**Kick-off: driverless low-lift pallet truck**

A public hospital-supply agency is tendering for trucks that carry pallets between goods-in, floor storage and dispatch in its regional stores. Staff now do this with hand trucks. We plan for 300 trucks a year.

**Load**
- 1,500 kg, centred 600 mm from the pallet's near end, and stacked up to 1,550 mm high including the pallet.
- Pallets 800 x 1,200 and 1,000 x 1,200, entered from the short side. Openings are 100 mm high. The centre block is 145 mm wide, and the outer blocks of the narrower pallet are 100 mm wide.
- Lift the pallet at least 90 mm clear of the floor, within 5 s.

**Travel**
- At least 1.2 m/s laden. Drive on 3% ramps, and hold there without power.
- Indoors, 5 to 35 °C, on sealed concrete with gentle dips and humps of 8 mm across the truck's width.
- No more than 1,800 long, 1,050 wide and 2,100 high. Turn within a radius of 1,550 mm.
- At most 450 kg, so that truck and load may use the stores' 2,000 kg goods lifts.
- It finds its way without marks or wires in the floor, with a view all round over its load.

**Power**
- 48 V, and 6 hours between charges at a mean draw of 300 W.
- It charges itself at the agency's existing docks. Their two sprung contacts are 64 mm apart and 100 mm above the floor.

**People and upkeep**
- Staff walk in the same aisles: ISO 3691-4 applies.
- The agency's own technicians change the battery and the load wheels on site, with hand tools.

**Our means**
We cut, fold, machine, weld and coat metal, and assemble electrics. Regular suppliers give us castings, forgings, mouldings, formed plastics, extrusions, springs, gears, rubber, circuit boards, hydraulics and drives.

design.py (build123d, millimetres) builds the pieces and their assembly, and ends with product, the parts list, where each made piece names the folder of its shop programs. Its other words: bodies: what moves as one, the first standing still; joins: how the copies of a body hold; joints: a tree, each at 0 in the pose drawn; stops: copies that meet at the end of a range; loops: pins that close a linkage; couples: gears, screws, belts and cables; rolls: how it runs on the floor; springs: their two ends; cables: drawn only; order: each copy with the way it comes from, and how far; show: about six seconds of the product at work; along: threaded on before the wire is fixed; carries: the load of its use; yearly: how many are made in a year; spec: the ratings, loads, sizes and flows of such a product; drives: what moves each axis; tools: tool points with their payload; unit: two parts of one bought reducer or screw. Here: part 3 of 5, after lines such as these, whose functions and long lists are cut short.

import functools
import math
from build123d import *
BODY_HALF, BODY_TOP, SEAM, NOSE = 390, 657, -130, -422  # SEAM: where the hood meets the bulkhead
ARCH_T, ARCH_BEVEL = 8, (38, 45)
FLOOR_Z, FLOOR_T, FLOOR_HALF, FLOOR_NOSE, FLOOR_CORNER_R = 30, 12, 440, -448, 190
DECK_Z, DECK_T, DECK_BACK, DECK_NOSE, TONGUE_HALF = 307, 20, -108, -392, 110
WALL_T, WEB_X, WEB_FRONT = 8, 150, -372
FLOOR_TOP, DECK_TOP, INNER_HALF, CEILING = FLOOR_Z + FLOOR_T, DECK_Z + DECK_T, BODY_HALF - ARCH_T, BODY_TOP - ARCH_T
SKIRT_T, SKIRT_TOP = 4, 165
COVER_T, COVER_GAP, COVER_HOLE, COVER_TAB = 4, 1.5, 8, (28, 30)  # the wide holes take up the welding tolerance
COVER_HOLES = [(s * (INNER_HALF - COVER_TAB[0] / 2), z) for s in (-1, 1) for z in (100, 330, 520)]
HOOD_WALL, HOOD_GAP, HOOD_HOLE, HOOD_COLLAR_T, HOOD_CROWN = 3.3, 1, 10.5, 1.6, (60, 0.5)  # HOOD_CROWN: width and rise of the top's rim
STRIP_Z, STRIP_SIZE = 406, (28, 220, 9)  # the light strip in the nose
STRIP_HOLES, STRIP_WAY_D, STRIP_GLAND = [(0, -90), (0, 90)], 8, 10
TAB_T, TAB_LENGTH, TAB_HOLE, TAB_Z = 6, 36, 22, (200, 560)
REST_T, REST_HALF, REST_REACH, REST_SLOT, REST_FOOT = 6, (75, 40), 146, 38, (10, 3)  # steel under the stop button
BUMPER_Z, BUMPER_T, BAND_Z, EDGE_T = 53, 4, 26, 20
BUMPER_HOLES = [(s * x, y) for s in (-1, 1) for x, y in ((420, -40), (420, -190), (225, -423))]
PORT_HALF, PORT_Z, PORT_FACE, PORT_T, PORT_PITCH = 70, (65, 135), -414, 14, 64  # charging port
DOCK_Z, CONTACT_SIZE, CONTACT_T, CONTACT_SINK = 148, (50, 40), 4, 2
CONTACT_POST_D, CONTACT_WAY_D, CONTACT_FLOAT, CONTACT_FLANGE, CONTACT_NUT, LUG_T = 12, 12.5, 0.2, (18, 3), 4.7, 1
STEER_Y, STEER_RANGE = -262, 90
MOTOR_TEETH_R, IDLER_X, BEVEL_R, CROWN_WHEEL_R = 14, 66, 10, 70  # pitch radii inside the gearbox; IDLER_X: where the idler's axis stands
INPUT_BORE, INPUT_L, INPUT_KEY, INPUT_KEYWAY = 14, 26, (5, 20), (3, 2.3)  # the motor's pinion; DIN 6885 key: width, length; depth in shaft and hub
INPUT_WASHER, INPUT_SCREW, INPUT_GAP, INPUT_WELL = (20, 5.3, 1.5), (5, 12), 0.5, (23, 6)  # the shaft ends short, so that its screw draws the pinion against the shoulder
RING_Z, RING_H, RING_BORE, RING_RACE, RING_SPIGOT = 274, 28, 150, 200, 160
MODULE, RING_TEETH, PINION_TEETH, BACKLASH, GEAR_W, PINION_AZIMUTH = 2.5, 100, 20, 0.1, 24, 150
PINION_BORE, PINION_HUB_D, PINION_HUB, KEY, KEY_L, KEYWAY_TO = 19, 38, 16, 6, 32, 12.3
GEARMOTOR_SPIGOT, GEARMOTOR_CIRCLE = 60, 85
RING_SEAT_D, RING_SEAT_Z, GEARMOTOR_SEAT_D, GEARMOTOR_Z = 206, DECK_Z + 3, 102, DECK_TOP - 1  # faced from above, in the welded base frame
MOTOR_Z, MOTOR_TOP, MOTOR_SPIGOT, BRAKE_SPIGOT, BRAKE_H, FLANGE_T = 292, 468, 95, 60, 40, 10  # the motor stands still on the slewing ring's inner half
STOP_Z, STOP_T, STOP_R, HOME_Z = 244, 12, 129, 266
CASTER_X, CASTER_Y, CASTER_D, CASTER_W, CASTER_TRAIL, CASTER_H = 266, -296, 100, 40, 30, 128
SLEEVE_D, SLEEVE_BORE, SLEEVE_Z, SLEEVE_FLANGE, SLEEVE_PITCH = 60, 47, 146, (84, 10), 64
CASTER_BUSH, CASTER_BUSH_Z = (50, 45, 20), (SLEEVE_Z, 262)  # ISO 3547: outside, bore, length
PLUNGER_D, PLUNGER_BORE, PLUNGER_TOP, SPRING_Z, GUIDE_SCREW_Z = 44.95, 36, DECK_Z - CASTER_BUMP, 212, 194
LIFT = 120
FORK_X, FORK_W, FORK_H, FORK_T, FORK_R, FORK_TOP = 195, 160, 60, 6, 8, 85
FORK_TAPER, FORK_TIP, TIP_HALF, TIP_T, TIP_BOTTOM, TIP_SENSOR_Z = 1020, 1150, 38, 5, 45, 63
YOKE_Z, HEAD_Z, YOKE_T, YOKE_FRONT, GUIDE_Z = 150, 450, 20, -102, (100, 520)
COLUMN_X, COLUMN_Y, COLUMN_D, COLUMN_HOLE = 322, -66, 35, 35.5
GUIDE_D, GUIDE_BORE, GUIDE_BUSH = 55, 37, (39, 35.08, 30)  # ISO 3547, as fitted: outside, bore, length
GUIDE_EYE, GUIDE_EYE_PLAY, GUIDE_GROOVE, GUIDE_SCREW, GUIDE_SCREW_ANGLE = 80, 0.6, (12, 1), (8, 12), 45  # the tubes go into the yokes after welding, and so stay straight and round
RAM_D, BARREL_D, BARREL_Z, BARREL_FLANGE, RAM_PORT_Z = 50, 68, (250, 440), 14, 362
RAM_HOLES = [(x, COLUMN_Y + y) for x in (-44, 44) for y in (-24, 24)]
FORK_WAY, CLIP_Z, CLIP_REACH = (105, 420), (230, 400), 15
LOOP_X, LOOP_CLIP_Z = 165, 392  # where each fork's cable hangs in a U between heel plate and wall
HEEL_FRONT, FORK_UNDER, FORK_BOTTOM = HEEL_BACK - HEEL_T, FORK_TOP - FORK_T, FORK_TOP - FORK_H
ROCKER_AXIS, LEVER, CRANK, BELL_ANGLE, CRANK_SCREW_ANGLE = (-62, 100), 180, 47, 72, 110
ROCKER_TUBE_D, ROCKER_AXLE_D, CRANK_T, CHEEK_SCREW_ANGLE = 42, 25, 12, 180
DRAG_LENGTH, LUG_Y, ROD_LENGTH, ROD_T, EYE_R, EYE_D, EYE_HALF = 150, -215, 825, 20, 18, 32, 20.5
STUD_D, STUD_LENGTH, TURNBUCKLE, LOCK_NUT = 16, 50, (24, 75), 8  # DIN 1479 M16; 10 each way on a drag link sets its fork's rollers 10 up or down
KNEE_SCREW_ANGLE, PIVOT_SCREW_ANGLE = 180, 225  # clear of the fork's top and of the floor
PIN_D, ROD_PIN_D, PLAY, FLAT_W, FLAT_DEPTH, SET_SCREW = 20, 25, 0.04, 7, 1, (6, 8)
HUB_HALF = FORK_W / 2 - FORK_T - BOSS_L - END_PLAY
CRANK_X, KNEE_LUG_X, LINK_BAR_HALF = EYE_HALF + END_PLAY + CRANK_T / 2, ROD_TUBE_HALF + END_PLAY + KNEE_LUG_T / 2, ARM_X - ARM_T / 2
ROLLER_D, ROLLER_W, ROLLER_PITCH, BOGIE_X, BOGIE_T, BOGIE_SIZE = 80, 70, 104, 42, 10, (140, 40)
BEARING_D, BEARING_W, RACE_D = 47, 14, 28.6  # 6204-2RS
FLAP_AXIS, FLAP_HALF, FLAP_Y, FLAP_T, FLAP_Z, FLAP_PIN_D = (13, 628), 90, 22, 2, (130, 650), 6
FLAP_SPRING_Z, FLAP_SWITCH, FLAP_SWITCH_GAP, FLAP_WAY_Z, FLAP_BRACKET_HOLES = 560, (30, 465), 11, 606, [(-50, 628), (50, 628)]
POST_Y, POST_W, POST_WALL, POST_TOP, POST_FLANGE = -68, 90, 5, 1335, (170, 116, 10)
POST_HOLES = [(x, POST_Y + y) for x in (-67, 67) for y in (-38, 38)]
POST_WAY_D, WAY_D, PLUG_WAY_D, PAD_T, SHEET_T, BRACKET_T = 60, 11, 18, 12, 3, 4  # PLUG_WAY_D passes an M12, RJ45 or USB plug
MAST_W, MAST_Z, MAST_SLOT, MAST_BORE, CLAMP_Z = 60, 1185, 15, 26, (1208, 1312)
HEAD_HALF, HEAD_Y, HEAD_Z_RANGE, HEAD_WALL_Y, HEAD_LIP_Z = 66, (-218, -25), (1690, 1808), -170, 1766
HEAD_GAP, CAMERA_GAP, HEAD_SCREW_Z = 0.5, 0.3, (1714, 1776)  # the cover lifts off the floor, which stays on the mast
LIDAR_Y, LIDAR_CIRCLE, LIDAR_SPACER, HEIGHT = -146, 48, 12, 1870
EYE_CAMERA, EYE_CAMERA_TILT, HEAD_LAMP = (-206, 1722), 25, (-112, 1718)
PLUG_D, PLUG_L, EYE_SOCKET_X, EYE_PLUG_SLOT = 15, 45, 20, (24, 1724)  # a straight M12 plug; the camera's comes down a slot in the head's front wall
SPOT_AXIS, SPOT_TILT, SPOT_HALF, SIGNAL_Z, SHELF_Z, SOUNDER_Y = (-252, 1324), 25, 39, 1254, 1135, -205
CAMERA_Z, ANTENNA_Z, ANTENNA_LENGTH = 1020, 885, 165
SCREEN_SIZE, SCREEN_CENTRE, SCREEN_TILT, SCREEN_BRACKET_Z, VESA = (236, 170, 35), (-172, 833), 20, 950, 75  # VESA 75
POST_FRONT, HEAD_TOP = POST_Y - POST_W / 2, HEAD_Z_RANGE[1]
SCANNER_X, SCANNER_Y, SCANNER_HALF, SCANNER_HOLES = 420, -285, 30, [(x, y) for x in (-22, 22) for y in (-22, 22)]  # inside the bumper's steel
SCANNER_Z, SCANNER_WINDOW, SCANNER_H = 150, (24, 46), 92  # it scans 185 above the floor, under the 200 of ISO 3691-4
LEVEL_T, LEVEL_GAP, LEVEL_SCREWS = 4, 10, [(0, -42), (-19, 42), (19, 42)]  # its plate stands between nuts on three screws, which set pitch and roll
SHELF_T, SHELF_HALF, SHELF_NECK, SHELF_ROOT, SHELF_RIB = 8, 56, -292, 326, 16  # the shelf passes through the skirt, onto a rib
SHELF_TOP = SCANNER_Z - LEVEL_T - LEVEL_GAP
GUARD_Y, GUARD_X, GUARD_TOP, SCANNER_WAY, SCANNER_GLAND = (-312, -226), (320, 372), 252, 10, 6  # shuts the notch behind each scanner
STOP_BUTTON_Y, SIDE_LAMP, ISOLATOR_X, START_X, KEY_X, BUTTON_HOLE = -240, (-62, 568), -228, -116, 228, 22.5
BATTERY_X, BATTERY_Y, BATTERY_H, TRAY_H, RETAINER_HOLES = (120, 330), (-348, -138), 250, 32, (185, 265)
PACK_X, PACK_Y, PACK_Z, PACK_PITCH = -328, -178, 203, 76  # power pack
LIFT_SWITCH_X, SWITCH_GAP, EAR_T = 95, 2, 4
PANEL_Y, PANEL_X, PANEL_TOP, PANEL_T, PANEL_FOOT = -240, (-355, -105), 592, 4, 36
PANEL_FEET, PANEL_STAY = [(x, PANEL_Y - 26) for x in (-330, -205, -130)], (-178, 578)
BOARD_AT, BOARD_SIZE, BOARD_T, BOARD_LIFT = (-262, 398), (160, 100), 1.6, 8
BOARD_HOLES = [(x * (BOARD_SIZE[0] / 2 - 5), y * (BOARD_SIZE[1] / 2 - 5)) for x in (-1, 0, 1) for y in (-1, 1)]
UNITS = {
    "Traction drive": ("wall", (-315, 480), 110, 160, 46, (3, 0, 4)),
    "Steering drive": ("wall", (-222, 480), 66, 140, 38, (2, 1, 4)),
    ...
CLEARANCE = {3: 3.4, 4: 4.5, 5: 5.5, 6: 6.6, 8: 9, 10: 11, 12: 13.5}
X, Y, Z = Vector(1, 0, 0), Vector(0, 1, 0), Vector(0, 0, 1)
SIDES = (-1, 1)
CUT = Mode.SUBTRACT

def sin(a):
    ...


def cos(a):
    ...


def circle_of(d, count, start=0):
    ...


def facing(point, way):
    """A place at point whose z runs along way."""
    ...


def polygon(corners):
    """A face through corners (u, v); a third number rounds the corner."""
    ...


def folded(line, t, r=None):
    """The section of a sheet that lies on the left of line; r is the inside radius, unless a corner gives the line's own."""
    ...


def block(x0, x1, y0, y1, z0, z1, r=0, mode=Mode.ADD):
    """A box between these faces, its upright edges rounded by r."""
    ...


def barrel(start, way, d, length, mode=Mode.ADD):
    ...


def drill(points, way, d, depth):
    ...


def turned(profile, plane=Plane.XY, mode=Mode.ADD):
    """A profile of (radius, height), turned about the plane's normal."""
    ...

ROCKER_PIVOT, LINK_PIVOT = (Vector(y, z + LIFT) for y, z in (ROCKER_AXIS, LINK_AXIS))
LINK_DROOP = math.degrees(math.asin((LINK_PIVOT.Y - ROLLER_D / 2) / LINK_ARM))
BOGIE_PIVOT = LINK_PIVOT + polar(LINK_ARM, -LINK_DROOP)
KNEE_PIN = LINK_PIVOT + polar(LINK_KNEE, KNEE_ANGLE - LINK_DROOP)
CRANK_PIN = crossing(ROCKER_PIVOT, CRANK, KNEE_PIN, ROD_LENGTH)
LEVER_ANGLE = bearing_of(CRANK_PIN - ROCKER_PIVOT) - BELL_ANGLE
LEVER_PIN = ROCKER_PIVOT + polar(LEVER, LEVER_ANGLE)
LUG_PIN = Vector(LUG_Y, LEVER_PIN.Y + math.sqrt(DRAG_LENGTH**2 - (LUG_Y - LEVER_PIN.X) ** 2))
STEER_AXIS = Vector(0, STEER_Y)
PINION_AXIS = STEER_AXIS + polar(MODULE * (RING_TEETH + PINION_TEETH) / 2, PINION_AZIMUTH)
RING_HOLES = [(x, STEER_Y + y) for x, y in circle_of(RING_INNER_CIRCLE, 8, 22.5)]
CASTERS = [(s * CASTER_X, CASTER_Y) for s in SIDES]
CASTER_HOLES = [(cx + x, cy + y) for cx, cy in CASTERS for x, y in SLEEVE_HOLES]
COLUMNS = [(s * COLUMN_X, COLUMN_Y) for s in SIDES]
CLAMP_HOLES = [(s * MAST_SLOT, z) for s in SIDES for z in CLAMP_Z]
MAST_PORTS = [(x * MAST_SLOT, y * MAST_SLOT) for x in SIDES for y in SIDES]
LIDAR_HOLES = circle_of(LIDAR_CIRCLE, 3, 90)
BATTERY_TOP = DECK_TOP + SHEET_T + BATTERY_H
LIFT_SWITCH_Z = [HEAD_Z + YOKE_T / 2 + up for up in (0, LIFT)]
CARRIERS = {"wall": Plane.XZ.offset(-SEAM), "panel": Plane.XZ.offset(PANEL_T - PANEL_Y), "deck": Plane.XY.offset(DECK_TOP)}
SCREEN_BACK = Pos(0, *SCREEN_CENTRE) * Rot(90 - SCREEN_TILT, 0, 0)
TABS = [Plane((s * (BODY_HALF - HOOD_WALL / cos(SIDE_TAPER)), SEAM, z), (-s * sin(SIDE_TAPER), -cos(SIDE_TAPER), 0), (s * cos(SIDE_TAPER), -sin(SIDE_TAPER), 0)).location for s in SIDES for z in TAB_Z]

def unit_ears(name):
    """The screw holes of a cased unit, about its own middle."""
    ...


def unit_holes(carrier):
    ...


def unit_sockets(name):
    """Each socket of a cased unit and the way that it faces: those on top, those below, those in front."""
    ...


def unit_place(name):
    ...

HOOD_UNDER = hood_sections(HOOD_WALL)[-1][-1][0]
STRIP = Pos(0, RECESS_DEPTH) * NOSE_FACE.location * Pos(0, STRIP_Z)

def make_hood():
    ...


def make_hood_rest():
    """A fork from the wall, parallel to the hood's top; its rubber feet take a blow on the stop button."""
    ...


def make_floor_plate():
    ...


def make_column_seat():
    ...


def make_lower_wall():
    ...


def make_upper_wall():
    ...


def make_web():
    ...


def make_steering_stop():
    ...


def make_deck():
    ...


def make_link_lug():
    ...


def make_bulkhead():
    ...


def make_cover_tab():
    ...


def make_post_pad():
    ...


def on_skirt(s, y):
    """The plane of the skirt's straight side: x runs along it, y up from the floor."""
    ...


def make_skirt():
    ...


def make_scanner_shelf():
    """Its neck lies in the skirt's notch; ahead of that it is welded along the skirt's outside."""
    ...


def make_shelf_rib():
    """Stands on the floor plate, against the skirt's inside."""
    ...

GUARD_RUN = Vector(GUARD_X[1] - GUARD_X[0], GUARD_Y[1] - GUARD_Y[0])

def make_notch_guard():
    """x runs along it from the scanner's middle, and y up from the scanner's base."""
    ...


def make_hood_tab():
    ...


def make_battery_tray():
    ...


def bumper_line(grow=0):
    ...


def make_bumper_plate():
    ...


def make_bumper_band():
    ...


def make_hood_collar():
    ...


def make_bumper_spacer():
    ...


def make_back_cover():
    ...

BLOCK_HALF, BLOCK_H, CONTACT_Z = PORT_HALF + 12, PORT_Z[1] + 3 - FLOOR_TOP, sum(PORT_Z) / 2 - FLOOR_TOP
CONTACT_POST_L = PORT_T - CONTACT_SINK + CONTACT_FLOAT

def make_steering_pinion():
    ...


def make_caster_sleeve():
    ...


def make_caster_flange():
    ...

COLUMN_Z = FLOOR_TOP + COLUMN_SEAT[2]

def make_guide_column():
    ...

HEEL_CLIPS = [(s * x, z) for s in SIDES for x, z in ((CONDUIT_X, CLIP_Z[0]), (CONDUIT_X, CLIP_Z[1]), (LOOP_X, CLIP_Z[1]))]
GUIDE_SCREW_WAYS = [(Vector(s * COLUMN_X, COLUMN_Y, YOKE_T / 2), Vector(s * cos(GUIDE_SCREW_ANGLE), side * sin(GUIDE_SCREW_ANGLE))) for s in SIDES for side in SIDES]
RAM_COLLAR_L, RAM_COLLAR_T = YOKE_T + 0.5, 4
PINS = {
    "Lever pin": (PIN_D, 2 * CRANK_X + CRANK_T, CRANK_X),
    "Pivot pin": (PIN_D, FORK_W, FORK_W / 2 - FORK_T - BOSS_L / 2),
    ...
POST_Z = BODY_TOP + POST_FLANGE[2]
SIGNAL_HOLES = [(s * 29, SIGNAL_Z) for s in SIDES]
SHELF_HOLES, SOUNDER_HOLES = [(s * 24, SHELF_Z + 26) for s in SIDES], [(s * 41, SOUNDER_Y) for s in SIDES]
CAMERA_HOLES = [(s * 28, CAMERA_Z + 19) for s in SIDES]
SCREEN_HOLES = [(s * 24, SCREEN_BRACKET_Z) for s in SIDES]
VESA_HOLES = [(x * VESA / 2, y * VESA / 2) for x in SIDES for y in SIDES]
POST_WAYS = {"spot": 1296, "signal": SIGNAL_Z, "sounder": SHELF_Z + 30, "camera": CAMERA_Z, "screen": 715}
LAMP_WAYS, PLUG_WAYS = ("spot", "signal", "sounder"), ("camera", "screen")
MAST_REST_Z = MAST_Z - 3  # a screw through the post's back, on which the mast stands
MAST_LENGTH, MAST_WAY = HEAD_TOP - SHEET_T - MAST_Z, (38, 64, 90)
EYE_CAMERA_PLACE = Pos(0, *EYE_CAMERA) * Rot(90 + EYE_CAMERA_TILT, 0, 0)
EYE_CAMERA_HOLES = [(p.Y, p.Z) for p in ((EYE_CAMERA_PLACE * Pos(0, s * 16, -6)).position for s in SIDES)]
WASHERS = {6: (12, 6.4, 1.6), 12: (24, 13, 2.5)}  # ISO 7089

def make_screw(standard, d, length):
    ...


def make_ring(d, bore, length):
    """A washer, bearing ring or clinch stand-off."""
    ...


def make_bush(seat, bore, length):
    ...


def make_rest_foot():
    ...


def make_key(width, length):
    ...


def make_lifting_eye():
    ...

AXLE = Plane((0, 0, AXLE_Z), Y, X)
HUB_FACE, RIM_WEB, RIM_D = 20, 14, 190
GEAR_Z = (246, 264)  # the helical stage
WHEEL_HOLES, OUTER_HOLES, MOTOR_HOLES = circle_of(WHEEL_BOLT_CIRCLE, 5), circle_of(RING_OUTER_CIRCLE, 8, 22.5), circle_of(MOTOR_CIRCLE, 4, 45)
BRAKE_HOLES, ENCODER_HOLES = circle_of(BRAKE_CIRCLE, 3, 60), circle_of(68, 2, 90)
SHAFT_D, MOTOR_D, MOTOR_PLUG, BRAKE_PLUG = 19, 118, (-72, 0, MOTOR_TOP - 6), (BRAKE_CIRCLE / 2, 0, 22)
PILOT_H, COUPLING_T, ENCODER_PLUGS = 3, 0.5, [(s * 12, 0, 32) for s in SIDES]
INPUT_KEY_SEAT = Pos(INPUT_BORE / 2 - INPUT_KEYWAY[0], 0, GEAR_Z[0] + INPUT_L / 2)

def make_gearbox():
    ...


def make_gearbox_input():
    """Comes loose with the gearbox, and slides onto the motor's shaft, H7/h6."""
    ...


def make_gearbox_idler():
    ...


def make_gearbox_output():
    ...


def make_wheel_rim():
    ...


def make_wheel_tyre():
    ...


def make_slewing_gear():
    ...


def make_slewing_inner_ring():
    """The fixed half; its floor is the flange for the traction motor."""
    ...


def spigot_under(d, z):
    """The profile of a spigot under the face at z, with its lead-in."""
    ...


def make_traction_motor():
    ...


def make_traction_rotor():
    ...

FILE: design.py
def make_traction_brake():
    with BuildPart() as brake:
        turned([(10, -PILOT_H), *spigot_under(BRAKE_SPIGOT, 0), (MOTOR_D / 2 - 1, 0), (MOTOR_D / 2 - 1, FLANGE_T), (44, FLANGE_T), (44, BRAKE_H, 2), (10, BRAKE_H)])
        barrel(BRAKE_PLUG, -Z, 10, BRAKE_PLUG[2] - FLANGE_T)
        block(-12, 12, -56, -40, 18, 34, 3)
        barrel((0, -56, 26), -Y, 8, 36)
        barrel((0, -84, 26), -Y, 16, 22)
        drill([(x, y, 0) for x, y in BRAKE_HOLES], Z, CLEARANCE[6], FLANGE_T)
        drill([(x, y, BRAKE_H) for x, y in ENCODER_HOLES], -Z, 4, 9)
    return brake.part


def make_traction_encoder():
    """Rides on the shaft; a spring disc keeps it from turning."""
    with BuildPart() as encoder:
        turned([(6.1, 0), (40, 0), (40, COUPLING_T), (12, COUPLING_T), (12, 3), (29, 3), (29, 26, 3), (0, 26), (0, 18), (6.1, 18)])
        for point in ENCODER_PLUGS:
            barrel(point, -Z, 12, 6)
        drill([(x, y, 0) for x, y in ENCODER_HOLES], Z, CLEARANCE[4], COUPLING_T)
    return encoder.part


GEARMOTOR_H = 205
GEARMOTOR_PLUGS = [(x, y, GEARMOTOR_H + 6) for x, y in circle_of(32, 3)]  # motor, and the encoder's two outputs


def make_steering_gearmotor():
    with BuildPart() as motor:
        turned([(SHAFT_D / 2 + 0.03, -18), (GEARMOTOR_SPIGOT / 2 - 1, -18), (GEARMOTOR_SPIGOT / 2 - 0.03, -17), (GEARMOTOR_SPIGOT / 2 - 0.03, 0), (50, 0), (50, FLANGE_T), (35, FLANGE_T), (35, 85), (0, 85), (0, 40.1), (16.1, 40.1), (16.1, 19.9), (SHAFT_D / 2 + 0.03, 19.9)])
        with BuildSketch(Plane.XY.offset(85)):
            RectangleRounded(60, 60, 7, rotation=45)
        extrude(amount=GEARMOTOR_H - 115)
        barrel((0, 0, GEARMOTOR_H - 30), Z, 58, 30)
        for point in GEARMOTOR_PLUGS:
            barrel(point, -Z, 16, 6)
        drill([(x, y, 0) for x, y in circle_of(GEARMOTOR_CIRCLE, 4, 45)], Z, CLEARANCE[6], FLANGE_T)
    return motor.part


KEY_SEAT = Pos(SHAFT_D / 2 - 3.5, 0, (GEAR_W - PINION_HUB) / 2)


def make_steering_shaft():
    """The gearmotor's output; z = 0 is the lower face of the pinion's teeth."""
    deck = GEARMOTOR_Z - (RING_Z + RING_H - GEAR_W)
    with BuildPart() as shaft:
        turned([(0, -PINION_HUB), (SHAFT_D / 2 - 0.6, -PINION_HUB), (SHAFT_D / 2 - 0.01, 0.6 - PINION_HUB), (SHAFT_D / 2 - 0.01, deck + 20), (16, deck + 20), (16, deck + 40), (0, deck + 40)])
        add(KEY_SEAT * make_key(KEY, KEY_L), mode=CUT)
    return shaft.part


# ================================================================ Bought: casters, rollers and hydraulics


def make_caster_stem():
    with BuildPart() as stem:
        turned([(0, CASTER_H - 24), (17, CASTER_H - 24), (17, CASTER_H - 20), (10, CASTER_H - 20), (10, CASTER_H - 8), (35, CASTER_H - 8), (35, CASTER_H, 3), (6, CASTER_H), (6, CASTER_H + 20), (0, CASTER_H + 20)])
    return stem.part


def make_caster_fork():
    half = CASTER_W / 2 + 3
    with BuildPart() as fork:
        turned([(10.05, CASTER_H - 19.95), (35, CASTER_H - 19.95), (35, CASTER_H - 8.05), (10.05, CASTER_H - 8.05)])
        for x in (-half - 4, half):
            extrude(Plane.YZ.offset(x) * polygon([(-20, CASTER_H - 15), (CASTER_TRAIL - 12, CASTER_D / 2 - 13, 10), (CASTER_TRAIL + 16, CASTER_D / 2 - 13, 10), (20, CASTER_H - 15)]), 4, dir=X)
        barrel((-half, CASTER_TRAIL, CASTER_D / 2), X, 12, 2 * half)
    return fork.part


def make_caster_wheel():
    half = CASTER_W / 2
    side = [(6.03, half + 2.9), (14, half + 2.9), (16, half - 8), (34, half - 8), (37, half), (CASTER_D / 2, half, 6)]
    with BuildPart() as wheel:
        turned(side + [(r, -z, *rest) for r, z, *rest in reversed(side)])
    return wheel.part


def make_load_roller():
    half = ROLLER_W / 2
    seat = BEARING_D / 2 - 0.012  # N7
    side = [(20, half - BEARING_W), (seat, half - BEARING_W), (seat, half), (ROLLER_D / 2, half, 4)]
    with BuildPart() as roller:
        turned(side + [(r, -z, *rest) for r, z, *rest in reversed(side)])
    return roller.part


RAM_FOOT, RAM_GUIDE, RAM_PORT_OUT, BARREL_BORE = BARREL_Z[0] + 10, 35, 46, RAM_D + 7
RAM_FLUTES, FLUTE_W, FLUTE_DEPTH = 12, 10, 3  # the oil passes the plunger's collar here; the lands are narrower than the port


def make_lift_cylinder():
    (low, top), gland = BARREL_Z, RAM_FOOT + RAM_GUIDE + LIFT
    with BuildPart() as cylinder:
        barrel((0, 0, low), Z, BARREL_D, top - low)
        block(-55, 55, -38, 38, DECK_TOP, DECK_TOP + BARREL_FLANGE, 8)
        barrel((0, 0, RAM_PORT_Z), -Y, 24, RAM_PORT_OUT)
        turned([(0, RAM_FOOT), (BARREL_BORE / 2, RAM_FOOT), (BARREL_BORE / 2, gland), (RAM_D / 2 + 0.03, gland), (RAM_D / 2 + 0.03, top), (0, top)], mode=CUT)
        drill([(0, 0, RAM_PORT_Z)], -Y, 8, RAM_PORT_OUT)
        drill([(0, -RAM_PORT_OUT, RAM_PORT_Z)], Y, 14, 12)  # ISO 6149 M14 x 1.5 port
        drill([(x, y - COLUMN_Y, DECK_TOP) for x, y in RAM_HOLES], Z, CLEARANCE[8], BARREL_FLANGE)
    return cylinder.part


def make_lift_ram():
    with BuildPart() as ram:
        turned([(0, RAM_FOOT), (BARREL_BORE / 2 - 0.1, RAM_FOOT), (BARREL_BORE / 2 - 0.1, RAM_FOOT + RAM_GUIDE), (RAM_D / 2, RAM_FOOT + RAM_GUIDE), (RAM_D / 2, HEAD_Z), (0, HEAD_Z)])
        with BuildSketch(Plane.XY.offset(RAM_FOOT)):
            with PolarLocations(BARREL_BORE / 2, RAM_FLUTES):
                Rectangle(2 * FLUTE_DEPTH, FLUTE_W)
        extrude(amount=RAM_GUIDE, mode=CUT)
        drill([(0, 0, HEAD_Z)], -Z, 10, 20)
    return ram.part


PACK_PORT, PACK_VALVE, PACK_RELAY = (62, 36, 30), (62, -22, 57), (54, 0, -75)


def make_power_pack():
    back = SEAM - PACK_Y
    with BuildPart() as pack:
        block(-45, 78, -45, back, -23, 23, 3)  # valve block
        turned([(0, -153), (40, -153, 8), (40, -23), (0, -23)])  # motor
        turned([(0, 23), (44, 23), (44, 112, 10), (14, 112), (14, 126), (0, 126)])  # tank and filler
        barrel(PACK_PORT, -Z, 20, 10)  # M14 x 1.5 port
        barrel(PACK_VALVE, -Z, 30, 40)  # lowering solenoid
        block(22, PACK_RELAY[0], -22, 22, -100, -50, 4)  # motor relay
        drill([(s * PACK_PITCH / 2, back, 0) for s in SIDES], -Y, 8, 16)
    return pack.part


ELBOW_SPOUT = (-26, 0, 30)


def make_hose_elbow():
    """ISO 6149 M14 x 1.5 adjustable elbow; z = 0 is the port's face."""
    with BuildPart() as elbow:
        turned([(0, -11), (7, -11), (7, 0), (9.5, 0), (9.5, 8), (7, 8), (7, 22), (9, 22), (9, 38, 3), (0, 38)])
        barrel(ELBOW_SPOUT, X, 16, 26)
        drill([(0, 0, -11)], Z, 8, 45)
        drill([ELBOW_SPOUT], X, 8, 30)
    return elbow.part


# ================================================================ Bought: electrics, sensors and lamps

BATTERY_SOCKETS = [(60, 225), (20, 225), (-20, 225), (-50, 150), (-80, 150)]


def make_battery():
    w, d = (b - a for a, b in (BATTERY_X, BATTERY_Y))
    with BuildPart() as battery:
        block(-w / 2, w / 2, -d / 2, d / 2, 0, BATTERY_H, 12)
        chamfer(battery.edges().group_by(Axis.Z)[0], 3)
        block(-60, 60, -40, -10, BATTERY_H - 22, BATTERY_H, 8, CUT)  # recessed grip
        for y, z in BATTERY_SOCKETS:
            barrel((-w / 2, y, z), -X, 18, 6)
    return battery.part


def make_unit(name):
    w, h, depth = UNITS[name][2:5]
    with BuildPart() as unit:
        block(-w / 2, w / 2, -h / 2 - 12, h / 2 + 12, 0, EAR_T, 3)
        block(-w / 2, w / 2, -h / 2, h / 2, EAR_T, depth, 3)
        if "drive" in name or "computer" in name:  # cooling ribs along both flanks
            for s in SIDES:
                for z in range(10, depth - 6, 8):
                    block(s * (w / 2 - 6), s * w / 2, -h / 2, h / 2, z, z + 4, mode=CUT)
        for point, way in unit_sockets(name):
            barrel(point, way, 13, 5)
        drill([(x, y, 0) for x, y in unit_ears(name)], Z, CLEARANCE[4], EAR_T)
    return unit.part


def make_contact_edge():
    with BuildPart() as edge:
        extrude(folded(bumper_line(EDGE_T), EDGE_T), BUMPER_Z + BUMPER_T - BAND_Z, dir=Z)
        fillet([e for e in edge.edges().filter_by(Plane.XY) if e.length > 2 * EDGE_T and e.distance_to(Wire(polygon(bumper_line(EDGE_T)).edges()).moved(Pos(0, 0, e.center().Z))) < 0.1], 9)
    return edge.part


def make_safety_scanner():
    sill, lintel = SCANNER_WINDOW
    with BuildPart() as scanner:
        block(-SCANNER_HALF, SCANNER_HALF, -SCANNER_HALF, SCANNER_HALF, 0, sill - 4, 8)
        turned([(0, sill - 4), (28, sill - 4), (22, sill), (24, lintel), (24, SCANNER_H - 8), (27, SCANNER_H - 8), (27, SCANNER_H, 3), (0, SCANNER_H)])
        barrel((-SCANNER_HALF, 0, SCANNER_WAY), -X, 11, SCANNER_GLAND)  # gland of its lead
        drill([(x, y, 0) for x, y in SCANNER_HOLES], Z, 4, 9)
    return scanner.part


def make_light_strip():
    wide, long, high = STRIP_SIZE
    with BuildPart() as strip:
        with BuildSketch():
            SlotOverall(long, wide, rotation=90)
        extrude(amount=high)
        fillet(strip.edges().group_by(Axis.Z)[-1], 4)
        barrel((0, 0, 0), -Z, STRIP_WAY_D - 1, STRIP_GLAND)  # gland of its lead
        drill([(x, y, 0) for x, y in STRIP_HOLES], Z, 5, high - 1)
    return strip.part


SOCKET_H = 6


def device_socket(point, way):
    """An M12 socket."""
    barrel(point, way, 12, SOCKET_H)


def make_sensor_plug():
    """IEC 61076-2-101, straight; z = 0 is the socket's end."""
    r, mouth = PLUG_D / 2, 1 - SOCKET_H
    with BuildPart() as plug:
        turned([(0, 0), (6, 0), (6, mouth), (r, mouth), (r, mouth + PLUG_L - 12), (4, mouth + PLUG_L), (0, mouth + PLUG_L)])
    return plug.part


def make_navigation_lidar():
    top = HEIGHT - HEAD_TOP - LIDAR_SPACER
    with BuildPart() as lidar:
        turned([(0, 0), (38, 0, 2), (38, 16), (35, 18), (37, top - 9), (52, top - 7), (52, top - 3), (44, top), (0, top)])
        drill([(x, y, 0) for x, y in LIDAR_HOLES], Z, 4, 9)
        device_socket((0, 0, 0), -Z)
    return lidar.part


EYE_CAMERA_HALF = HEAD_HALF - SHEET_T - CAMERA_GAP


def make_obstacle_camera():
    half = EYE_CAMERA_HALF
    with BuildPart() as camera:
        extrude(Plane.YZ * polygon([(-28, -21, 5), (28, -21, 5), (28, 21, 5), (-28, 21, 5)]), half, both=True)
        block(8 - half, half - 8, -19, 19, 19, 21, 6, CUT)
        drill([(x, 0, 21) for x in (-36, 0, 36)], -Z, 16, 5)
        device_socket((EYE_SOCKET_X, 0, -21), -Z)
        for s in SIDES:
            drill([(s * half, y, -6) for y in (-16, 16)], X * -s, 4, 9)
    return camera.part


def cable_outlet():
    """The recess round a device's lead, which takes the grommet's head."""
    drill([(0, 0, 0)], Z, 16, 2)


def make_floor_camera():
    with BuildPart() as camera:
        block(-35, 35, 0, 25, 0, EAR_T, 4)
        block(-52, 52, -13, 13, 0, 32, 12)
        drill([(x, 0, 32) for x in (-34, -8, 34)], -Z, 12, 2)
        device_socket((0, 0, 0), -Z)
        drill([(x, z - CAMERA_Z, 0) for x, z in CAMERA_HOLES], Z, CLEARANCE[4], EAR_T)
    return camera.part


def make_spot_lamp():
    with BuildPart() as lamp:
        turned([(0, -44), (22, -44, 10), (37, -14, 20), (37, 30, 2), (32, 30), (32, 26), (0, 26)])
        barrel((-SPOT_HALF, 0, 0), X, 20, 2 * SPOT_HALF)
        for s in SIDES:
            drill([(s * SPOT_HALF, 0, 0)], X * -s, 6, 12)
    return lamp.part


def make_spot_lens():
    with BuildPart() as lens:
        turned([(0, 26), (32, 26), (32, 31), (18, 37, 40), (0, 37)])
    return lens.part


def make_signal_lamp():
    with BuildPart() as lamp:
        block(-35, 35, -12, 12, 0, 2, 6)
        turned([(0, 0), (24, 0), (24, 84, 16), (0, 84)])
        drill([(x, 0, 0) for x, _ in SIGNAL_HOLES], Z, CLEARANCE[4], 2)
        cable_outlet()
    return lamp.part


def make_sounder():
    with BuildPart() as sounder:
        block(-48, 48, -10, 10, 0, EAR_T, 6)
        turned([(0, 0), (36, 0), (36, 18), (34, 20), (34, 62, 12), (0, 62)])
        drill([(x, 0, 0) for x, _ in SOUNDER_HOLES], Z, CLEARANCE[4], EAR_T)
    return sounder.part


SCREEN_SOCKETS = [(s * 10, -SCREEN_SIZE[1] / 2, 15) for s in SIDES]  # data; supply


def make_screen():
    w, h, depth = SCREEN_SIZE
    with BuildPart() as screen:
        block(-w / 2, w / 2, -h / 2, h / 2, 0, depth, 8)
        chamfer(screen.edges().group_by(Axis.Z)[0], 5)
        block(-110.5, 110.5, -69.5, 69.5, depth - 1.5, depth, mode=CUT)
        drill([(x, y, 0) for x, y in VESA_HOLES], Z, 4, 9)
        for point in SCREEN_SOCKETS:
            device_socket(point, -Y)
    return screen.part


def make_screen_glass():
    with BuildPart() as glass:
        block(-109, 109, -68, 68, SCREEN_SIZE[2] - 1.5, SCREEN_SIZE[2] - 0.5)
    return glass.part


def make_antenna():
    with BuildPart() as antenna:
        turned([(0, -10), (5, -10), (5, 0), (8, 0), (8, 6), (6, 6), (6, 22), (0, 22)])
        with Locations((0, 0, 22)):
            Sphere(7)
        turned([(0, 0), (5.5, 0), (5, 50), (3, ANTENNA_LENGTH, 2), (0, ANTENNA_LENGTH)], Plane((0, 0, 22), X, (0, sin(45), cos(45))))
    return antenna.part


def make_side_lamp():
    with BuildPart() as lamp:
        block(-42, 42, -13, 13, 0, EAR_T, 6)
        block(-28, 28, -11, 11, EAR_T, 9, 5)
        drill([(s * 34, 0, 0) for s in SIDES], Z, CLEARANCE[4], EAR_T)
        cable_outlet()
    return lamp.part


def make_head_lamp():
    with BuildPart() as lamp:
        turned([(0, -14), (6, -14), (6, 0), (11, 0), (11, 8, 6), (0, 8)])
    return lamp.part


def make_barrel_sensor():
    """M12 x 1, 50 long; its face is at z = 0."""
    with BuildPart() as sensor:
        turned([(0, 0), (6, 0), (6, -42), (4.5, -42), (4.5, -50), (0, -50)])
    return sensor.part


def make_flap_switch():
    with BuildPart() as switch:
        block(-10, 10, -25, 25, 0, 6, 3)
        block(-10, 10, -12, 12, 6, FLAP_Y - FLAP_SWITCH_GAP)
        drill([(0, s * 18, 0) for s in SIDES], Z, CLEARANCE[4], 6)
    return switch.part


def make_docking_sensor():
    with BuildPart() as sensor:
        block(-44, 44, -7, 7, 0, EAR_T, 3)
        block(-32, 32, -10, 7, 0, 18, 2)
        drill([(s * 38, 0, 0) for s in SIDES], Z, CLEARANCE[4], EAR_T)
    return sensor.part


def make_stop_button():
    with BuildPart() as button:
        turned([(0, -42), (10, -42), (10, -16), (11, -16), (11, 0), (16, 0), (16, 14), (12, 16), (12, 28), (20, 30), (20, 42, 7), (0, 44)])
    return button.part


def make_panel_switch(case, knob):
    """Fitted from below: its case bears under the bulkhead's top, and a nut holds its M22 neck."""
    with BuildPart() as switch:
        block(-case / 2, case / 2, -20, 20, -ARCH_T - 38, -ARCH_T, 4)
        turned([(0, -ARCH_T), (11, -ARCH_T), (11, 7), (9, 7), (9, knob, 3), (0, knob)])
    return switch.part


# ================================================================ Where everything stands, with the forks up

RAISED, HOME = Pos(0, 0, LIFT), Location()
UNIT = Pos(STEER_AXIS)
WHEEL = UNIT * AXLE.location
POST = Pos(0, POST_Y)
POST_FACE = Plane.XZ.offset(-POST_FRONT).location  # x across, y up, z toward the nose
WALL, PANEL = (CARRIERS[k].location for k in ("wall", "panel"))
BACK = Plane((0, 0, 0), -X, Y).location  # the back cover's outside: x is reversed
FLIP = Rot(180, 0, 0)
FORKS = [s * FORK_X for s in SIDES]
PINION = Pos(PINION_AXIS.X, PINION_AXIS.Y, RING_Z + RING_H - GEAR_W) * Rot(0, 0, PINION_AZIMUTH)
INPUT_CLAMP = UNIT * Pos(0, 0, GEAR_Z[0]) * FLIP
GEARMOTOR = Pos(PINION_AXIS.X, PINION_AXIS.Y, GEARMOTOR_Z)
BRAKE, ENCODER = UNIT * Pos(0, 0, MOTOR_TOP), UNIT * Pos(0, 0, MOTOR_TOP + BRAKE_H)
BATTERY = Pos(sum(BATTERY_X) / 2, sum(BATTERY_Y) / 2, DECK_TOP + SHEET_T)
PACK = Pos(PACK_X, PACK_Y, PACK_Z)

ELBOW = Plane((0, COLUMN_Y - RAM_PORT_OUT, RAM_PORT_Z), X, -Y).location
PORT = Pos(0, PORT_FACE, FLOOR_TOP) * Rot(90, 0, 0)
CONTACTS = [PORT * Pos(s * PORT_PITCH / 2, CONTACT_Z, -CONTACT_SINK) for s in SIDES]
LUGS = [at * Pos(0, 0, -CONTACT_POST_L - CONTACT_FLANGE[1]) * FLIP * Rot(0, 0, 90 - 90 * s) for s, at in zip(SIDES, CONTACTS)]
DOCK = Pos(0, PORT_FACE + PORT_T / 2, FLOOR_TOP + BLOCK_H)
BOARD = PANEL * Pos(*BOARD_AT, BOARD_LIFT - PANEL_T)
SHELVES = [Pos(0, 0, SHELF_TOP - SHELF_T / 2) * Rot(0, 90 - 90 * s, 0) for s in SIDES]
SHELF_RIBS = [on_skirt(s, (SHELF_NECK + SCANNER_Y + SHELF_HALF) / 2).location * Pos(0, 0, -SKIRT_T) * Rot(0, 90, 0) for s in SIDES]
SCANNER_PLATES = [Pos(s * SCANNER_X, SCANNER_Y, SCANNER_Z) for s in SIDES]
SCANNERS = [at * Rot(0, 0, 90 - 90 * s) for s, at in zip(SIDES, SCANNER_PLATES)]
LEVELLERS = [at * Pos(*point) for at in SCANNER_PLATES for point in LEVEL_SCREWS]
GUARD_MIDDLE = GUARD_X[0] + GUARD_RUN.X * (SCANNER_Y - GUARD_Y[0]) / GUARD_RUN.Y
GUARDS = [Plane((s * GUARD_MIDDLE, SCANNER_Y, SCANNER_Z), (s * GUARD_RUN.X, GUARD_RUN.Y, 0), (GUARD_RUN.Y, -s * GUARD_RUN.X, 0)).location for s in SIDES]
SIDE_LAMPS = [Plane((s * BODY_HALF, *SIDE_LAMP), Y * s, X * s).location for s in SIDES]
HEAD_LAMPS = [facing((s * HEAD_HALF, *HEAD_LAMP), X * s) for s in SIDES]
ANTENNAS = [Plane((s * POST_W / 2, POST_Y, ANTENNA_Z), Y * s, X * s).location for s in SIDES]
SWITCHES = [Pos(x, POST_Y, BODY_TOP) for x in (ISOLATOR_X, START_X, KEY_X)]
LIDAR = Pos(0, LIDAR_Y, HEAD_TOP + LIDAR_SPACER)
SENSOR_PLUGS = [at * Pos(0, 0, -SOCKET_H) * FLIP for at in (LIDAR, EYE_CAMERA_PLACE * Pos(EYE_SOCKET_X, 0, -21))]
SPOT = Pos(0, *SPOT_AXIS) * Rot(90 + SPOT_TILT, 0, 0)
SIGNAL = POST_FACE * Pos(0, SIGNAL_Z, BRACKET_T)
SOUNDER = Pos(0, SOUNDER_Y, SHELF_Z + BRACKET_T)
GROMMETS = {  # the piece that they sit in: their places
    "Cable grommet": {
        "Lower post-1": [POST_FACE * Pos(0, POST_WAYS[way], BRACKET_T) for way in LAMP_WAYS],
        "Back cover-1": [facing((FLAP_SWITCH[0], 0, FLAP_WAY_Z), Y)],
        "Upper wall-1": [WALL * Pos(s * FORK_WAY[0], FORK_WAY[1]) for s in SIDES],
        "Bulkhead-1": SIDE_LAMPS,
    },
    "Plug grommet": {
        "Lower post-1": [POST_FACE * Pos(0, POST_WAYS["screen"])],
        "Upper post-1": [facing((0, POST_Y - MAST_W / 2, MAST_Z + MAST_LENGTH - down), -Y) for down in MAST_WAY],
        "Head cover-1": [Pos(0, LIDAR_Y, HEAD_TOP)],
        **{f"Notch guard-{k + 1}": [GUARDS[k] * Pos(0, SCANNER_WAY, s * SKIRT_T / 2) * Rot(0, 90 - 90 * s, 0)] for k, s in enumerate(SIDES)},
    },
}
GROMMET_PLACES = {name: [(host, at) for host, places in hosts.items() for at in places] for name, hosts in GROMMETS.items()}
GROMMET_SEATS = [(f"{name}-{n + 1}", host, at) for name, seats in GROMMET_PLACES.items() for n, (host, at) in enumerate(seats)]
HOOD_REST = HOOD_UNDER.location * Pos(0, 0, -REST_FOOT[1])
REST_FEET = [HOOD_REST * Pos(x * (REST_HALF[1] + REST_SLOT / 2) / 2, STOP_BUTTON_Y - SEAM + y * 24) * FLIP for x in SIDES for y in SIDES]
COVER_SCREWS = [facing((x, 0, z), Y) for x, z in COVER_HOLES]
COLUMN_WASHERS = [Pos(x, y, FLOOR_TOP) * FLIP for x, y in COLUMNS]
FORK_CLIPS = [RAISED * Plane((x, HEEL_FRONT, z), X, -Y).location for x, z in HEEL_CLIPS]
WALL_CLIPS = [Plane((s * LOOP_X, SEAM + WALL_T, LOOP_CLIP_Z), X, Y).location for s in SIDES]
FLAP_SENSOR = BACK * Pos(-FLAP_SWITCH[0], FLAP_SWITCH[1])
TIP_SENSORS = [RAISED * facing((x, FORK_TIP, TIP_SENSOR_Z), Y) for x in FORKS]
LIFT_SWITCHES = [facing((LIFT_SWITCH_X, YOKE_FRONT - SWITCH_GAP, z), Y) for z in LIFT_SWITCH_Z]
HOME_SWITCH = facing((STOP_R - 1 + SWITCH_GAP, STEER_Y, HOME_Z), -X)
SENSOR_NUTS = [*[at * Pos(0, 0, -TIP_T) * FLIP for at in TIP_SENSORS], *[WALL * Pos(LIFT_SWITCH_X, z) for z in LIFT_SWITCH_Z], facing((WEB_X + WALL_T / 2, STEER_Y, HOME_Z), X)]


def swung(x, pivot, angle=0):
    """The place of a lever that lies at x and turns about pivot (y, z)."""
    return Pos(x, pivot.X, pivot.Y) * Rot(angle, 0, 0)


def across(x, pivot, way=1, up=Z):
    """The place of a turned piece that starts at x on the axis through pivot (y, z)."""
    return Plane((x, pivot.X, pivot.Y), up, X * way).location


def pinned(pivot, angle, head=1):
    """A pin in each fork; its head and its flat lie outward (or inward, at -1), and the flat faces this way."""
    return [across(x, pivot, head * math.copysign(1, x), (0, cos(angle), sin(angle))) for x in FORKS]


def lined(pivot, half, xs=FORKS):
    """A wrapped bush in each end of a tube."""
    return [across(x + s * half, pivot, -s) for x in xs for s in SIDES]


ROLLERS = [(x, BOGIE_PIVOT + Vector(s * ROLLER_PITCH / 2, 0)) for x in FORKS for s in SIDES]
BEARINGS = [across(x + s * ROLLER_W / 2, axle, -s) for x, axle in ROLLERS for s in SIDES]
PIN_PLACES = {
    "Lever pin": pinned(CRANK_PIN, LEVER_ANGLE + CRANK_SCREW_ANGLE) + pinned(LEVER_PIN, LEVER_ANGLE) + pinned(LUG_PIN, 180),
    "Pivot pin": pinned(LINK_PIVOT, PIVOT_SCREW_ANGLE),
    "Bogie pin": pinned(BOGIE_PIVOT, -90),
    "Knee pin": pinned(KNEE_PIN, KNEE_SCREW_ANGLE - LINK_DROOP),
    "Rocker axle": pinned(ROCKER_PIVOT, CHEEK_SCREW_ANGLE, -1),
}
PIN_COPIES = [f"{name}-{k + 1}" for name, places in PIN_PLACES.items() for k in range(len(places))]
EYES = (CRANK_PIN, LEVER_PIN, LUG_PIN)
EYE_BUSHES = [at for pivot in EYES for at in lined(pivot, EYE_HALF)] + lined(LINK_PIVOT, HUB_HALF)
DRAG_WAY = Vector(0, LUG_PIN.X - LEVER_PIN.X, LUG_PIN.Y - LEVER_PIN.Y).normalized()
DRAG_LINKS = [Plane((x, LEVER_PIN.X, LEVER_PIN.Y), X, DRAG_WAY).location for x in FORKS]  # z runs from the lever to the lugs
TURNBUCKLE_Z = (DRAG_LENGTH - TURNBUCKLE[1]) / 2
GUIDE_BUSHES = [RAISED * facing((x, y, z), Z * -s) for x, y in COLUMNS for z, s in zip(GUIDE_Z, SIDES)]


def pattern(place, points, z=0):
    return [place * Pos(*p, z) for p in points]


# Screws: standard, thread, length, and the places of their heads
SCREWS = {
    "Bumper screw": ("ISO7380", 8, 25, pattern(HOME, BUMPER_HOLES, BUMPER_Z + BUMPER_T)),
    "Mast screw, thread lock": ("ISO7380", 8, 16, pattern(POST, MAST_PORTS, HEAD_TOP)),
    "Column screw, thread lock": ("ISO4762", 12, 35, [at * Pos(0, 0, WASHERS[12][2]) for at in COLUMN_WASHERS]),
    "Ram screw, thread lock": ("ISO4762", 10, 40, [RAISED * Pos(0, COLUMN_Y, HEAD_Z + RAM_COLLAR_L + RAM_COLLAR_T)]),
    "Cylinder screw": ("ISO4762", 8, 30, pattern(HOME, RAM_HOLES, DECK_TOP + BARREL_FLANGE)),
    "Inner ring screw": ("ISO4762", 8, 35, pattern(HOME, RING_HOLES, DECK_TOP)),
    "Outer ring screw": ("ISO4762", 8, 30, pattern(UNIT, OUTER_HOLES, RING_Z + RING_H - 9)),
    "Pack screw": ("ISO4762", 8, 20, [facing((PACK_X + s * PACK_PITCH / 2, SEAM + WALL_T, PACK_Z), Y) for s in SIDES]),
    "Caster guide screw, thread lock": ("ISO4762", 8, 12, [facing((x, y - SLEEVE_D / 2, GUIDE_SCREW_Z), -Y) for x, y in CASTERS]),
    "Caster flange screw": ("ISO4762", 8, 25, [at * FLIP for at in pattern(HOME, CASTER_HOLES, DECK_Z - SLEEVE_FLANGE[1])]),
    "Wheel bolt, thread lock": ("ISO4762", 10, 30, [at * FLIP for at in pattern(WHEEL, WHEEL_HOLES, HUB_FACE - RIM_WEB)]),
    "Post screw": ("ISO4762", 10, 30, pattern(HOME, POST_HOLES, POST_Z)),
    "Motor screw": ("ISO4762", 6, 20, pattern(UNIT, MOTOR_HOLES, MOTOR_Z + FLANGE_T)),
    "Input pinion screw, thread lock": ("ISO7380", *INPUT_SCREW, [INPUT_CLAMP * Pos(0, 0, INPUT_WASHER[2])]),
    "Brake screw": ("ISO4762", 6, 18, pattern(BRAKE, BRAKE_HOLES, FLANGE_T)),
    "Gearmotor screw": ("ISO4762", 6, 18, pattern(GEARMOTOR, circle_of(GEARMOTOR_CIRCLE, 4, 45), FLANGE_T)),
    "Port screw": ("ISO7380", 6, 25, [Pos(s * (PORT_HALF - 5), PORT_FACE + PORT_T / 2, FLOOR_Z) * FLIP for s in SIDES]),
    "Cover screw": ("ISO7380", 6, 12, [at * Pos(0, 0, WASHERS[6][2]) for at in COVER_SCREWS]),
    "Hood screw": ("ISO7380", 6, 12, [at * Pos(TAB_HOLE, 0, HOOD_WALL + HOOD_COLLAR_T) for at in TABS]),
    "Retainer screw, thread lock": ("ISO7380", 6, 12, pattern(WALL, [(x, BATTERY_TOP + 24) for x in RETAINER_HOLES], SKIRT_T)),
    "Panel screw, thread lock": ("ISO7380", 6, 12, [*pattern(HOME, PANEL_FEET, DECK_TOP + PANEL_T), PANEL * Pos(*PANEL_STAY)]),
    "Bracket screw, thread lock": ("ISO7380", 5, 10, pattern(POST_FACE, SHELF_HOLES + SCREEN_HOLES, BRACKET_T)),
    "Spot screw, thread lock": ("ISO7380", 6, 12, [facing((s * (SPOT_HALF + BRACKET_T), *SPOT_AXIS), X * s) for s in SIDES]),
    "Clamp screw": ("ISO7380", 6, 25, pattern(POST_FACE, CLAMP_HOLES[1::2], BRACKET_T)),
    "Lower clamp screw": ("ISO7380", 6, 20, pattern(POST_FACE, CLAMP_HOLES[::2])),
    "Mast rest screw, thread lock": ("ISO7380", 6, 25, [facing((0, POST_Y + POST_W / 2, MAST_REST_Z), Y)]),
    "Head floor screw, thread lock": ("ISO7380", 6, 25, [facing((0, HEAD_Y[1], z), Y) for z in HEAD_SCREW_Z]),
    "Unit screw": ("ISO4762", 4, 8, [at for carrier, plane in CARRIERS.items() for at in pattern(plane.location, unit_holes(carrier), EAR_T)]),
    "Encoder screw": ("ISO4762", 4, 8, pattern(ENCODER, ENCODER_HOLES, COUPLING_T)),
    "Scanner screw, thread lock": ("ISO7380", 4, 10, [at * FLIP for plate in SCANNER_PLATES for at in pattern(plate, SCANNER_HOLES, -LEVEL_T)]),
    "Levelling screw, thread lock": ("ISO7380", 6, 35, [at * Pos(0, 0, -LEVEL_T - LEVEL_GAP - SHELF_T) * FLIP for at in LEVELLERS]),
    "Light strip screw": ("ISO7380", 5, 10, [at * FLIP for at in pattern(STRIP, STRIP_HOLES, -HOOD_WALL)]),
    "Dock screw": ("ISO4762", 4, 12, pattern(DOCK, [(s * 38, 0) for s in SIDES], EAR_T)),
    "Lidar screw": ("ISO4762", 4, 20, [at * FLIP for at in pattern(LIDAR, LIDAR_HOLES, -LIDAR_SPACER - SHEET_T)]),
    "Screen screw, thread lock": ("ISO7380", 4, 10, [at * FLIP for at in pattern(SCREEN_BACK, VESA_HOLES, -BRACKET_T)]),
    "Camera screw, thread lock": ("ISO7380", 4, 10, [facing((s * HEAD_HALF, y, z), X * s) for s in SIDES for y, z in EYE_CAMERA_HOLES]),
    "Post device screw": ("ISO7380", 4, 10, pattern(POST_FACE, SIGNAL_HOLES, BRACKET_T + 2) + pattern(POST_FACE, CAMERA_HOLES, EAR_T)),
    "Sounder screw": ("ISO7380", 4, 8, pattern(HOME, SOUNDER_HOLES, SHELF_Z + BRACKET_T + EAR_T)),
    "Side lamp screw": ("ISO7380", 4, 10, [at for lamp in SIDE_LAMPS for at in pattern(lamp, [(s * 34, 0) for s in SIDES], EAR_T)]),
    "Flap switch screw": ("ISO7380", 4, 10, pattern(FLAP_SENSOR, [(0, s * 18) for s in SIDES], 6)),
    "Flap screw, thread lock": ("ISO7380", 4, 6, pattern(BACK, FLAP_BRACKET_HOLES, FLAP_T)),
    "Flap stop screw, thread lock": ("ISO7380", 4, 25, [facing((0, FLAP_Y + FLAP_T, FLAP_SPRING_Z), Y)]),
    "Contact screw": ("ISO10642", 5, 30, [at * Pos(0, 0, CONTACT_T) for at in CONTACTS]),
    "Board screw": ("ISO4762", 3, 6, pattern(BOARD, BOARD_HOLES, BOARD_T)),
    "Axle set screw, thread lock": ("ISO4026", *SET_SCREW, [facing((x + side * BOGIE_X, BOGIE_PIVOT.X + s * BOGIE_SIZE[0] / 2, BOGIE_PIVOT.Y), Y * s) for x in FORKS for side in SIDES for s in SIDES]),
    "Pin set screw, thread lock": ("ISO4026", *SET_SCREW, [at * facing((PINS[name][0] / 2 - FLAT_DEPTH + SET_SCREW[1], 0, PINS[name][2]), X) for name, places in PIN_PLACES.items() for at in places]),
    "Guide set screw, thread lock": ("ISO4026", *GUIDE_SCREW, [RAISED * facing(middle + Z * z + way * (GUIDE_D / 2 - GUIDE_GROOVE[1] + GUIDE_SCREW[1]), way) for z in (YOKE_Z, HEAD_Z) for middle, way in GUIDE_SCREW_WAYS]),
    "Pinion set screw, thread lock": ("ISO4026", *SET_SCREW, [PINION * facing((0, SHAFT_D / 2 + 8, -PINION_HUB / 2), Y)]),
}


def spread(piece, places):
    return [at * piece for at in places]


def screws(name):
    *size, places = SCREWS[name]
    return spread(make_screw(*size), places)


def unit(name):
    return unit_place(name) * make_unit(name)


if __name__ == "__main__":
    assembly = Compound(children=[
        # Chassis
        Pos(0, 0, FLOOR_Z) * make_floor_plate(),  # Floor plate-1
        Pos(0, SEAM) * make_lower_wall(),  # Lower wall-1
        Pos(0, SEAM) * make_upper_wall(),  # Upper wall-1
        *spread(make_web(), [Pos(s * WEB_X, 0) for s in SIDES]),  # Web
        *spread(make_steering_stop(), [UNIT * Pos(0, 0, STOP_Z + STOP_T / 2) * Rot(0, 90 - 90 * s, 0) for s in SIDES]),  # Steering stop
        Pos(0, 0, DECK_Z) * make_deck(),  # Deck-1
        *spread(make_link_lug(), [swung(x + s * CRANK_X, LUG_PIN) for x in FORKS for s in SIDES]),  # Link lug
        HOME * make_bulkhead(),  # Bulkhead-1
        *spread(make_post_pad(), [Pos(x, POST_Y, CEILING) for x, _ in POST_HOLES[::2]]),  # Post pad
        *spread(make_cover_tab(), [Plane((x, -COVER_T - TAB_T, z), X, Y).location for x, z in COVER_HOLES]),  # Cover tab
        HOME * make_skirt(),  # Skirt-1
        *spread(make_scanner_shelf(), SHELVES),  # Scanner shelf
        *spread(make_shelf_rib(), SHELF_RIBS),  # Shelf rib
        *spread(make_notch_guard(), GUARDS),  # Notch guard
        *spread(make_hood_tab(), TABS),  # Hood tab
        HOOD_REST * make_hood_rest(),  # Hood rest-1
        *spread(make_rest_foot(), REST_FEET),  # Hood rest foot
        BATTERY * Pos(0, 0, -SHEET_T) * make_battery_tray(),  # Battery tray-1
        *spread(make_column_seat(), pattern(HOME, COLUMNS, FLOOR_TOP)),  # Column seat
        *spread(make_guide_column(), pattern(HOME, COLUMNS, COLUMN_Z)),  # Guide column
        *spread(make_ring(*WASHERS[12]), COLUMN_WASHERS),  # Column washer
        *screws("Column screw, thread lock"),  # Column screw, thread lock
        *spread(make_lifting_eye(), pattern(HOME, COLUMNS, BODY_TOP)),  # Lifting eye
        # Covers and bumper
        HOME * make_hood(),  # Hood-1
        *spread(make_hood_collar(), [at * Pos(TAB_HOLE, 0) for at in TABS]),  # Hood collar
        *screws("Hood screw"),  # Hood screw
        STRIP * make_light_strip(),  # Light strip-1
        *screws("Light strip screw"),  # Light strip screw
        HOME * make_back_cover(),  # Back cover-1
        *spread(make_ring(*WASHERS[6]), COVER_SCREWS),  # Cover washer
        *screws("Cover screw"),  # Cover screw
        Pos(0, 0, BUMPER_Z) * make_bumper_plate(),  # Bumper plate-1
        Pos(0, 0, BAND_Z) * make_bumper_band(),  # Bumper band-1
        Pos(0, 0, BAND_Z) * make_contact_edge(),  # Contact edge-1
        *spread(make_bumper_spacer(), pattern(HOME, BUMPER_HOLES, FLOOR_TOP)),  # Bumper spacer
        *screws("Bumper screw"),  # Bumper screw
        # Steered drive unit
        UNIT * make_slewing_inner_ring(),  # Slewing inner ring-1
        UNIT * make_slewing_gear(),  # Slewing gear ring-1
        *screws("Inner ring screw"),  # Inner ring screw
        *screws("Outer ring screw"),  # Outer ring screw
        UNIT * make_gearbox(),  # Gearbox case-1
        UNIT * Pos(0, 0, GEAR_Z[0]) * make_gearbox_input(),  # Gearbox input pinion-1
        UNIT * Pos(IDLER_X, 0) * make_gearbox_idler(),  # Gearbox bevel shaft-1
        WHEEL * make_gearbox_output(),  # Gearbox output shaft-1
        WHEEL * make_wheel_rim(),  # Drive wheel rim-1
        WHEEL * make_wheel_tyre(),  # Drive tyre-1
        *screws("Wheel bolt, thread lock"),  # Wheel bolt, thread lock
        UNIT * make_traction_motor(),  # Traction motor-1
        UNIT * make_traction_rotor(),  # Traction rotor-1
        UNIT * INPUT_KEY_SEAT * make_key(*INPUT_KEY),  # Input pinion key-1
        INPUT_CLAMP * make_ring(*INPUT_WASHER),  # Input pinion washer-1
        *screws("Input pinion screw, thread lock"),  # Input pinion screw, thread lock
        *screws("Motor screw"),  # Motor screw
        BRAKE * make_traction_brake(),  # Traction brake-1
        *screws("Brake screw"),  # Brake screw
        ENCODER * make_traction_encoder(),  # Traction encoder-1
        *screws("Encoder screw"),  # Encoder screw
        GEARMOTOR * make_steering_gearmotor(),  # Steering gearmotor-1
        PINION * make_steering_shaft(),  # Steering output shaft-1
        PINION * KEY_SEAT * make_key(KEY, KEY_L),  # Pinion key-1
        PINION * make_steering_pinion(),  # Steering pinion-1
        *screws("Pinion set screw, thread lock"),  # Pinion set screw, thread lock
        *screws("Gearmotor screw"),  # Gearmotor screw
        HOME_SWITCH * make_barrel_sensor(),  # Steering home switch-1
        # Sprung casters
        *spread(make_caster_sleeve(), pattern(HOME, CASTERS, SLEEVE_Z)),  # Caster sleeve
        *spread(make_caster_flange(), pattern(HOME, CASTERS, DECK_Z)),  # Caster flange
        *screws("Caster flange screw"),  # Caster flange screw
        *spread(make_bush(*CASTER_BUSH), [Pos(x, y, z) for x, y in CASTERS for z in CASTER_BUSH_Z]),  # Caster bush
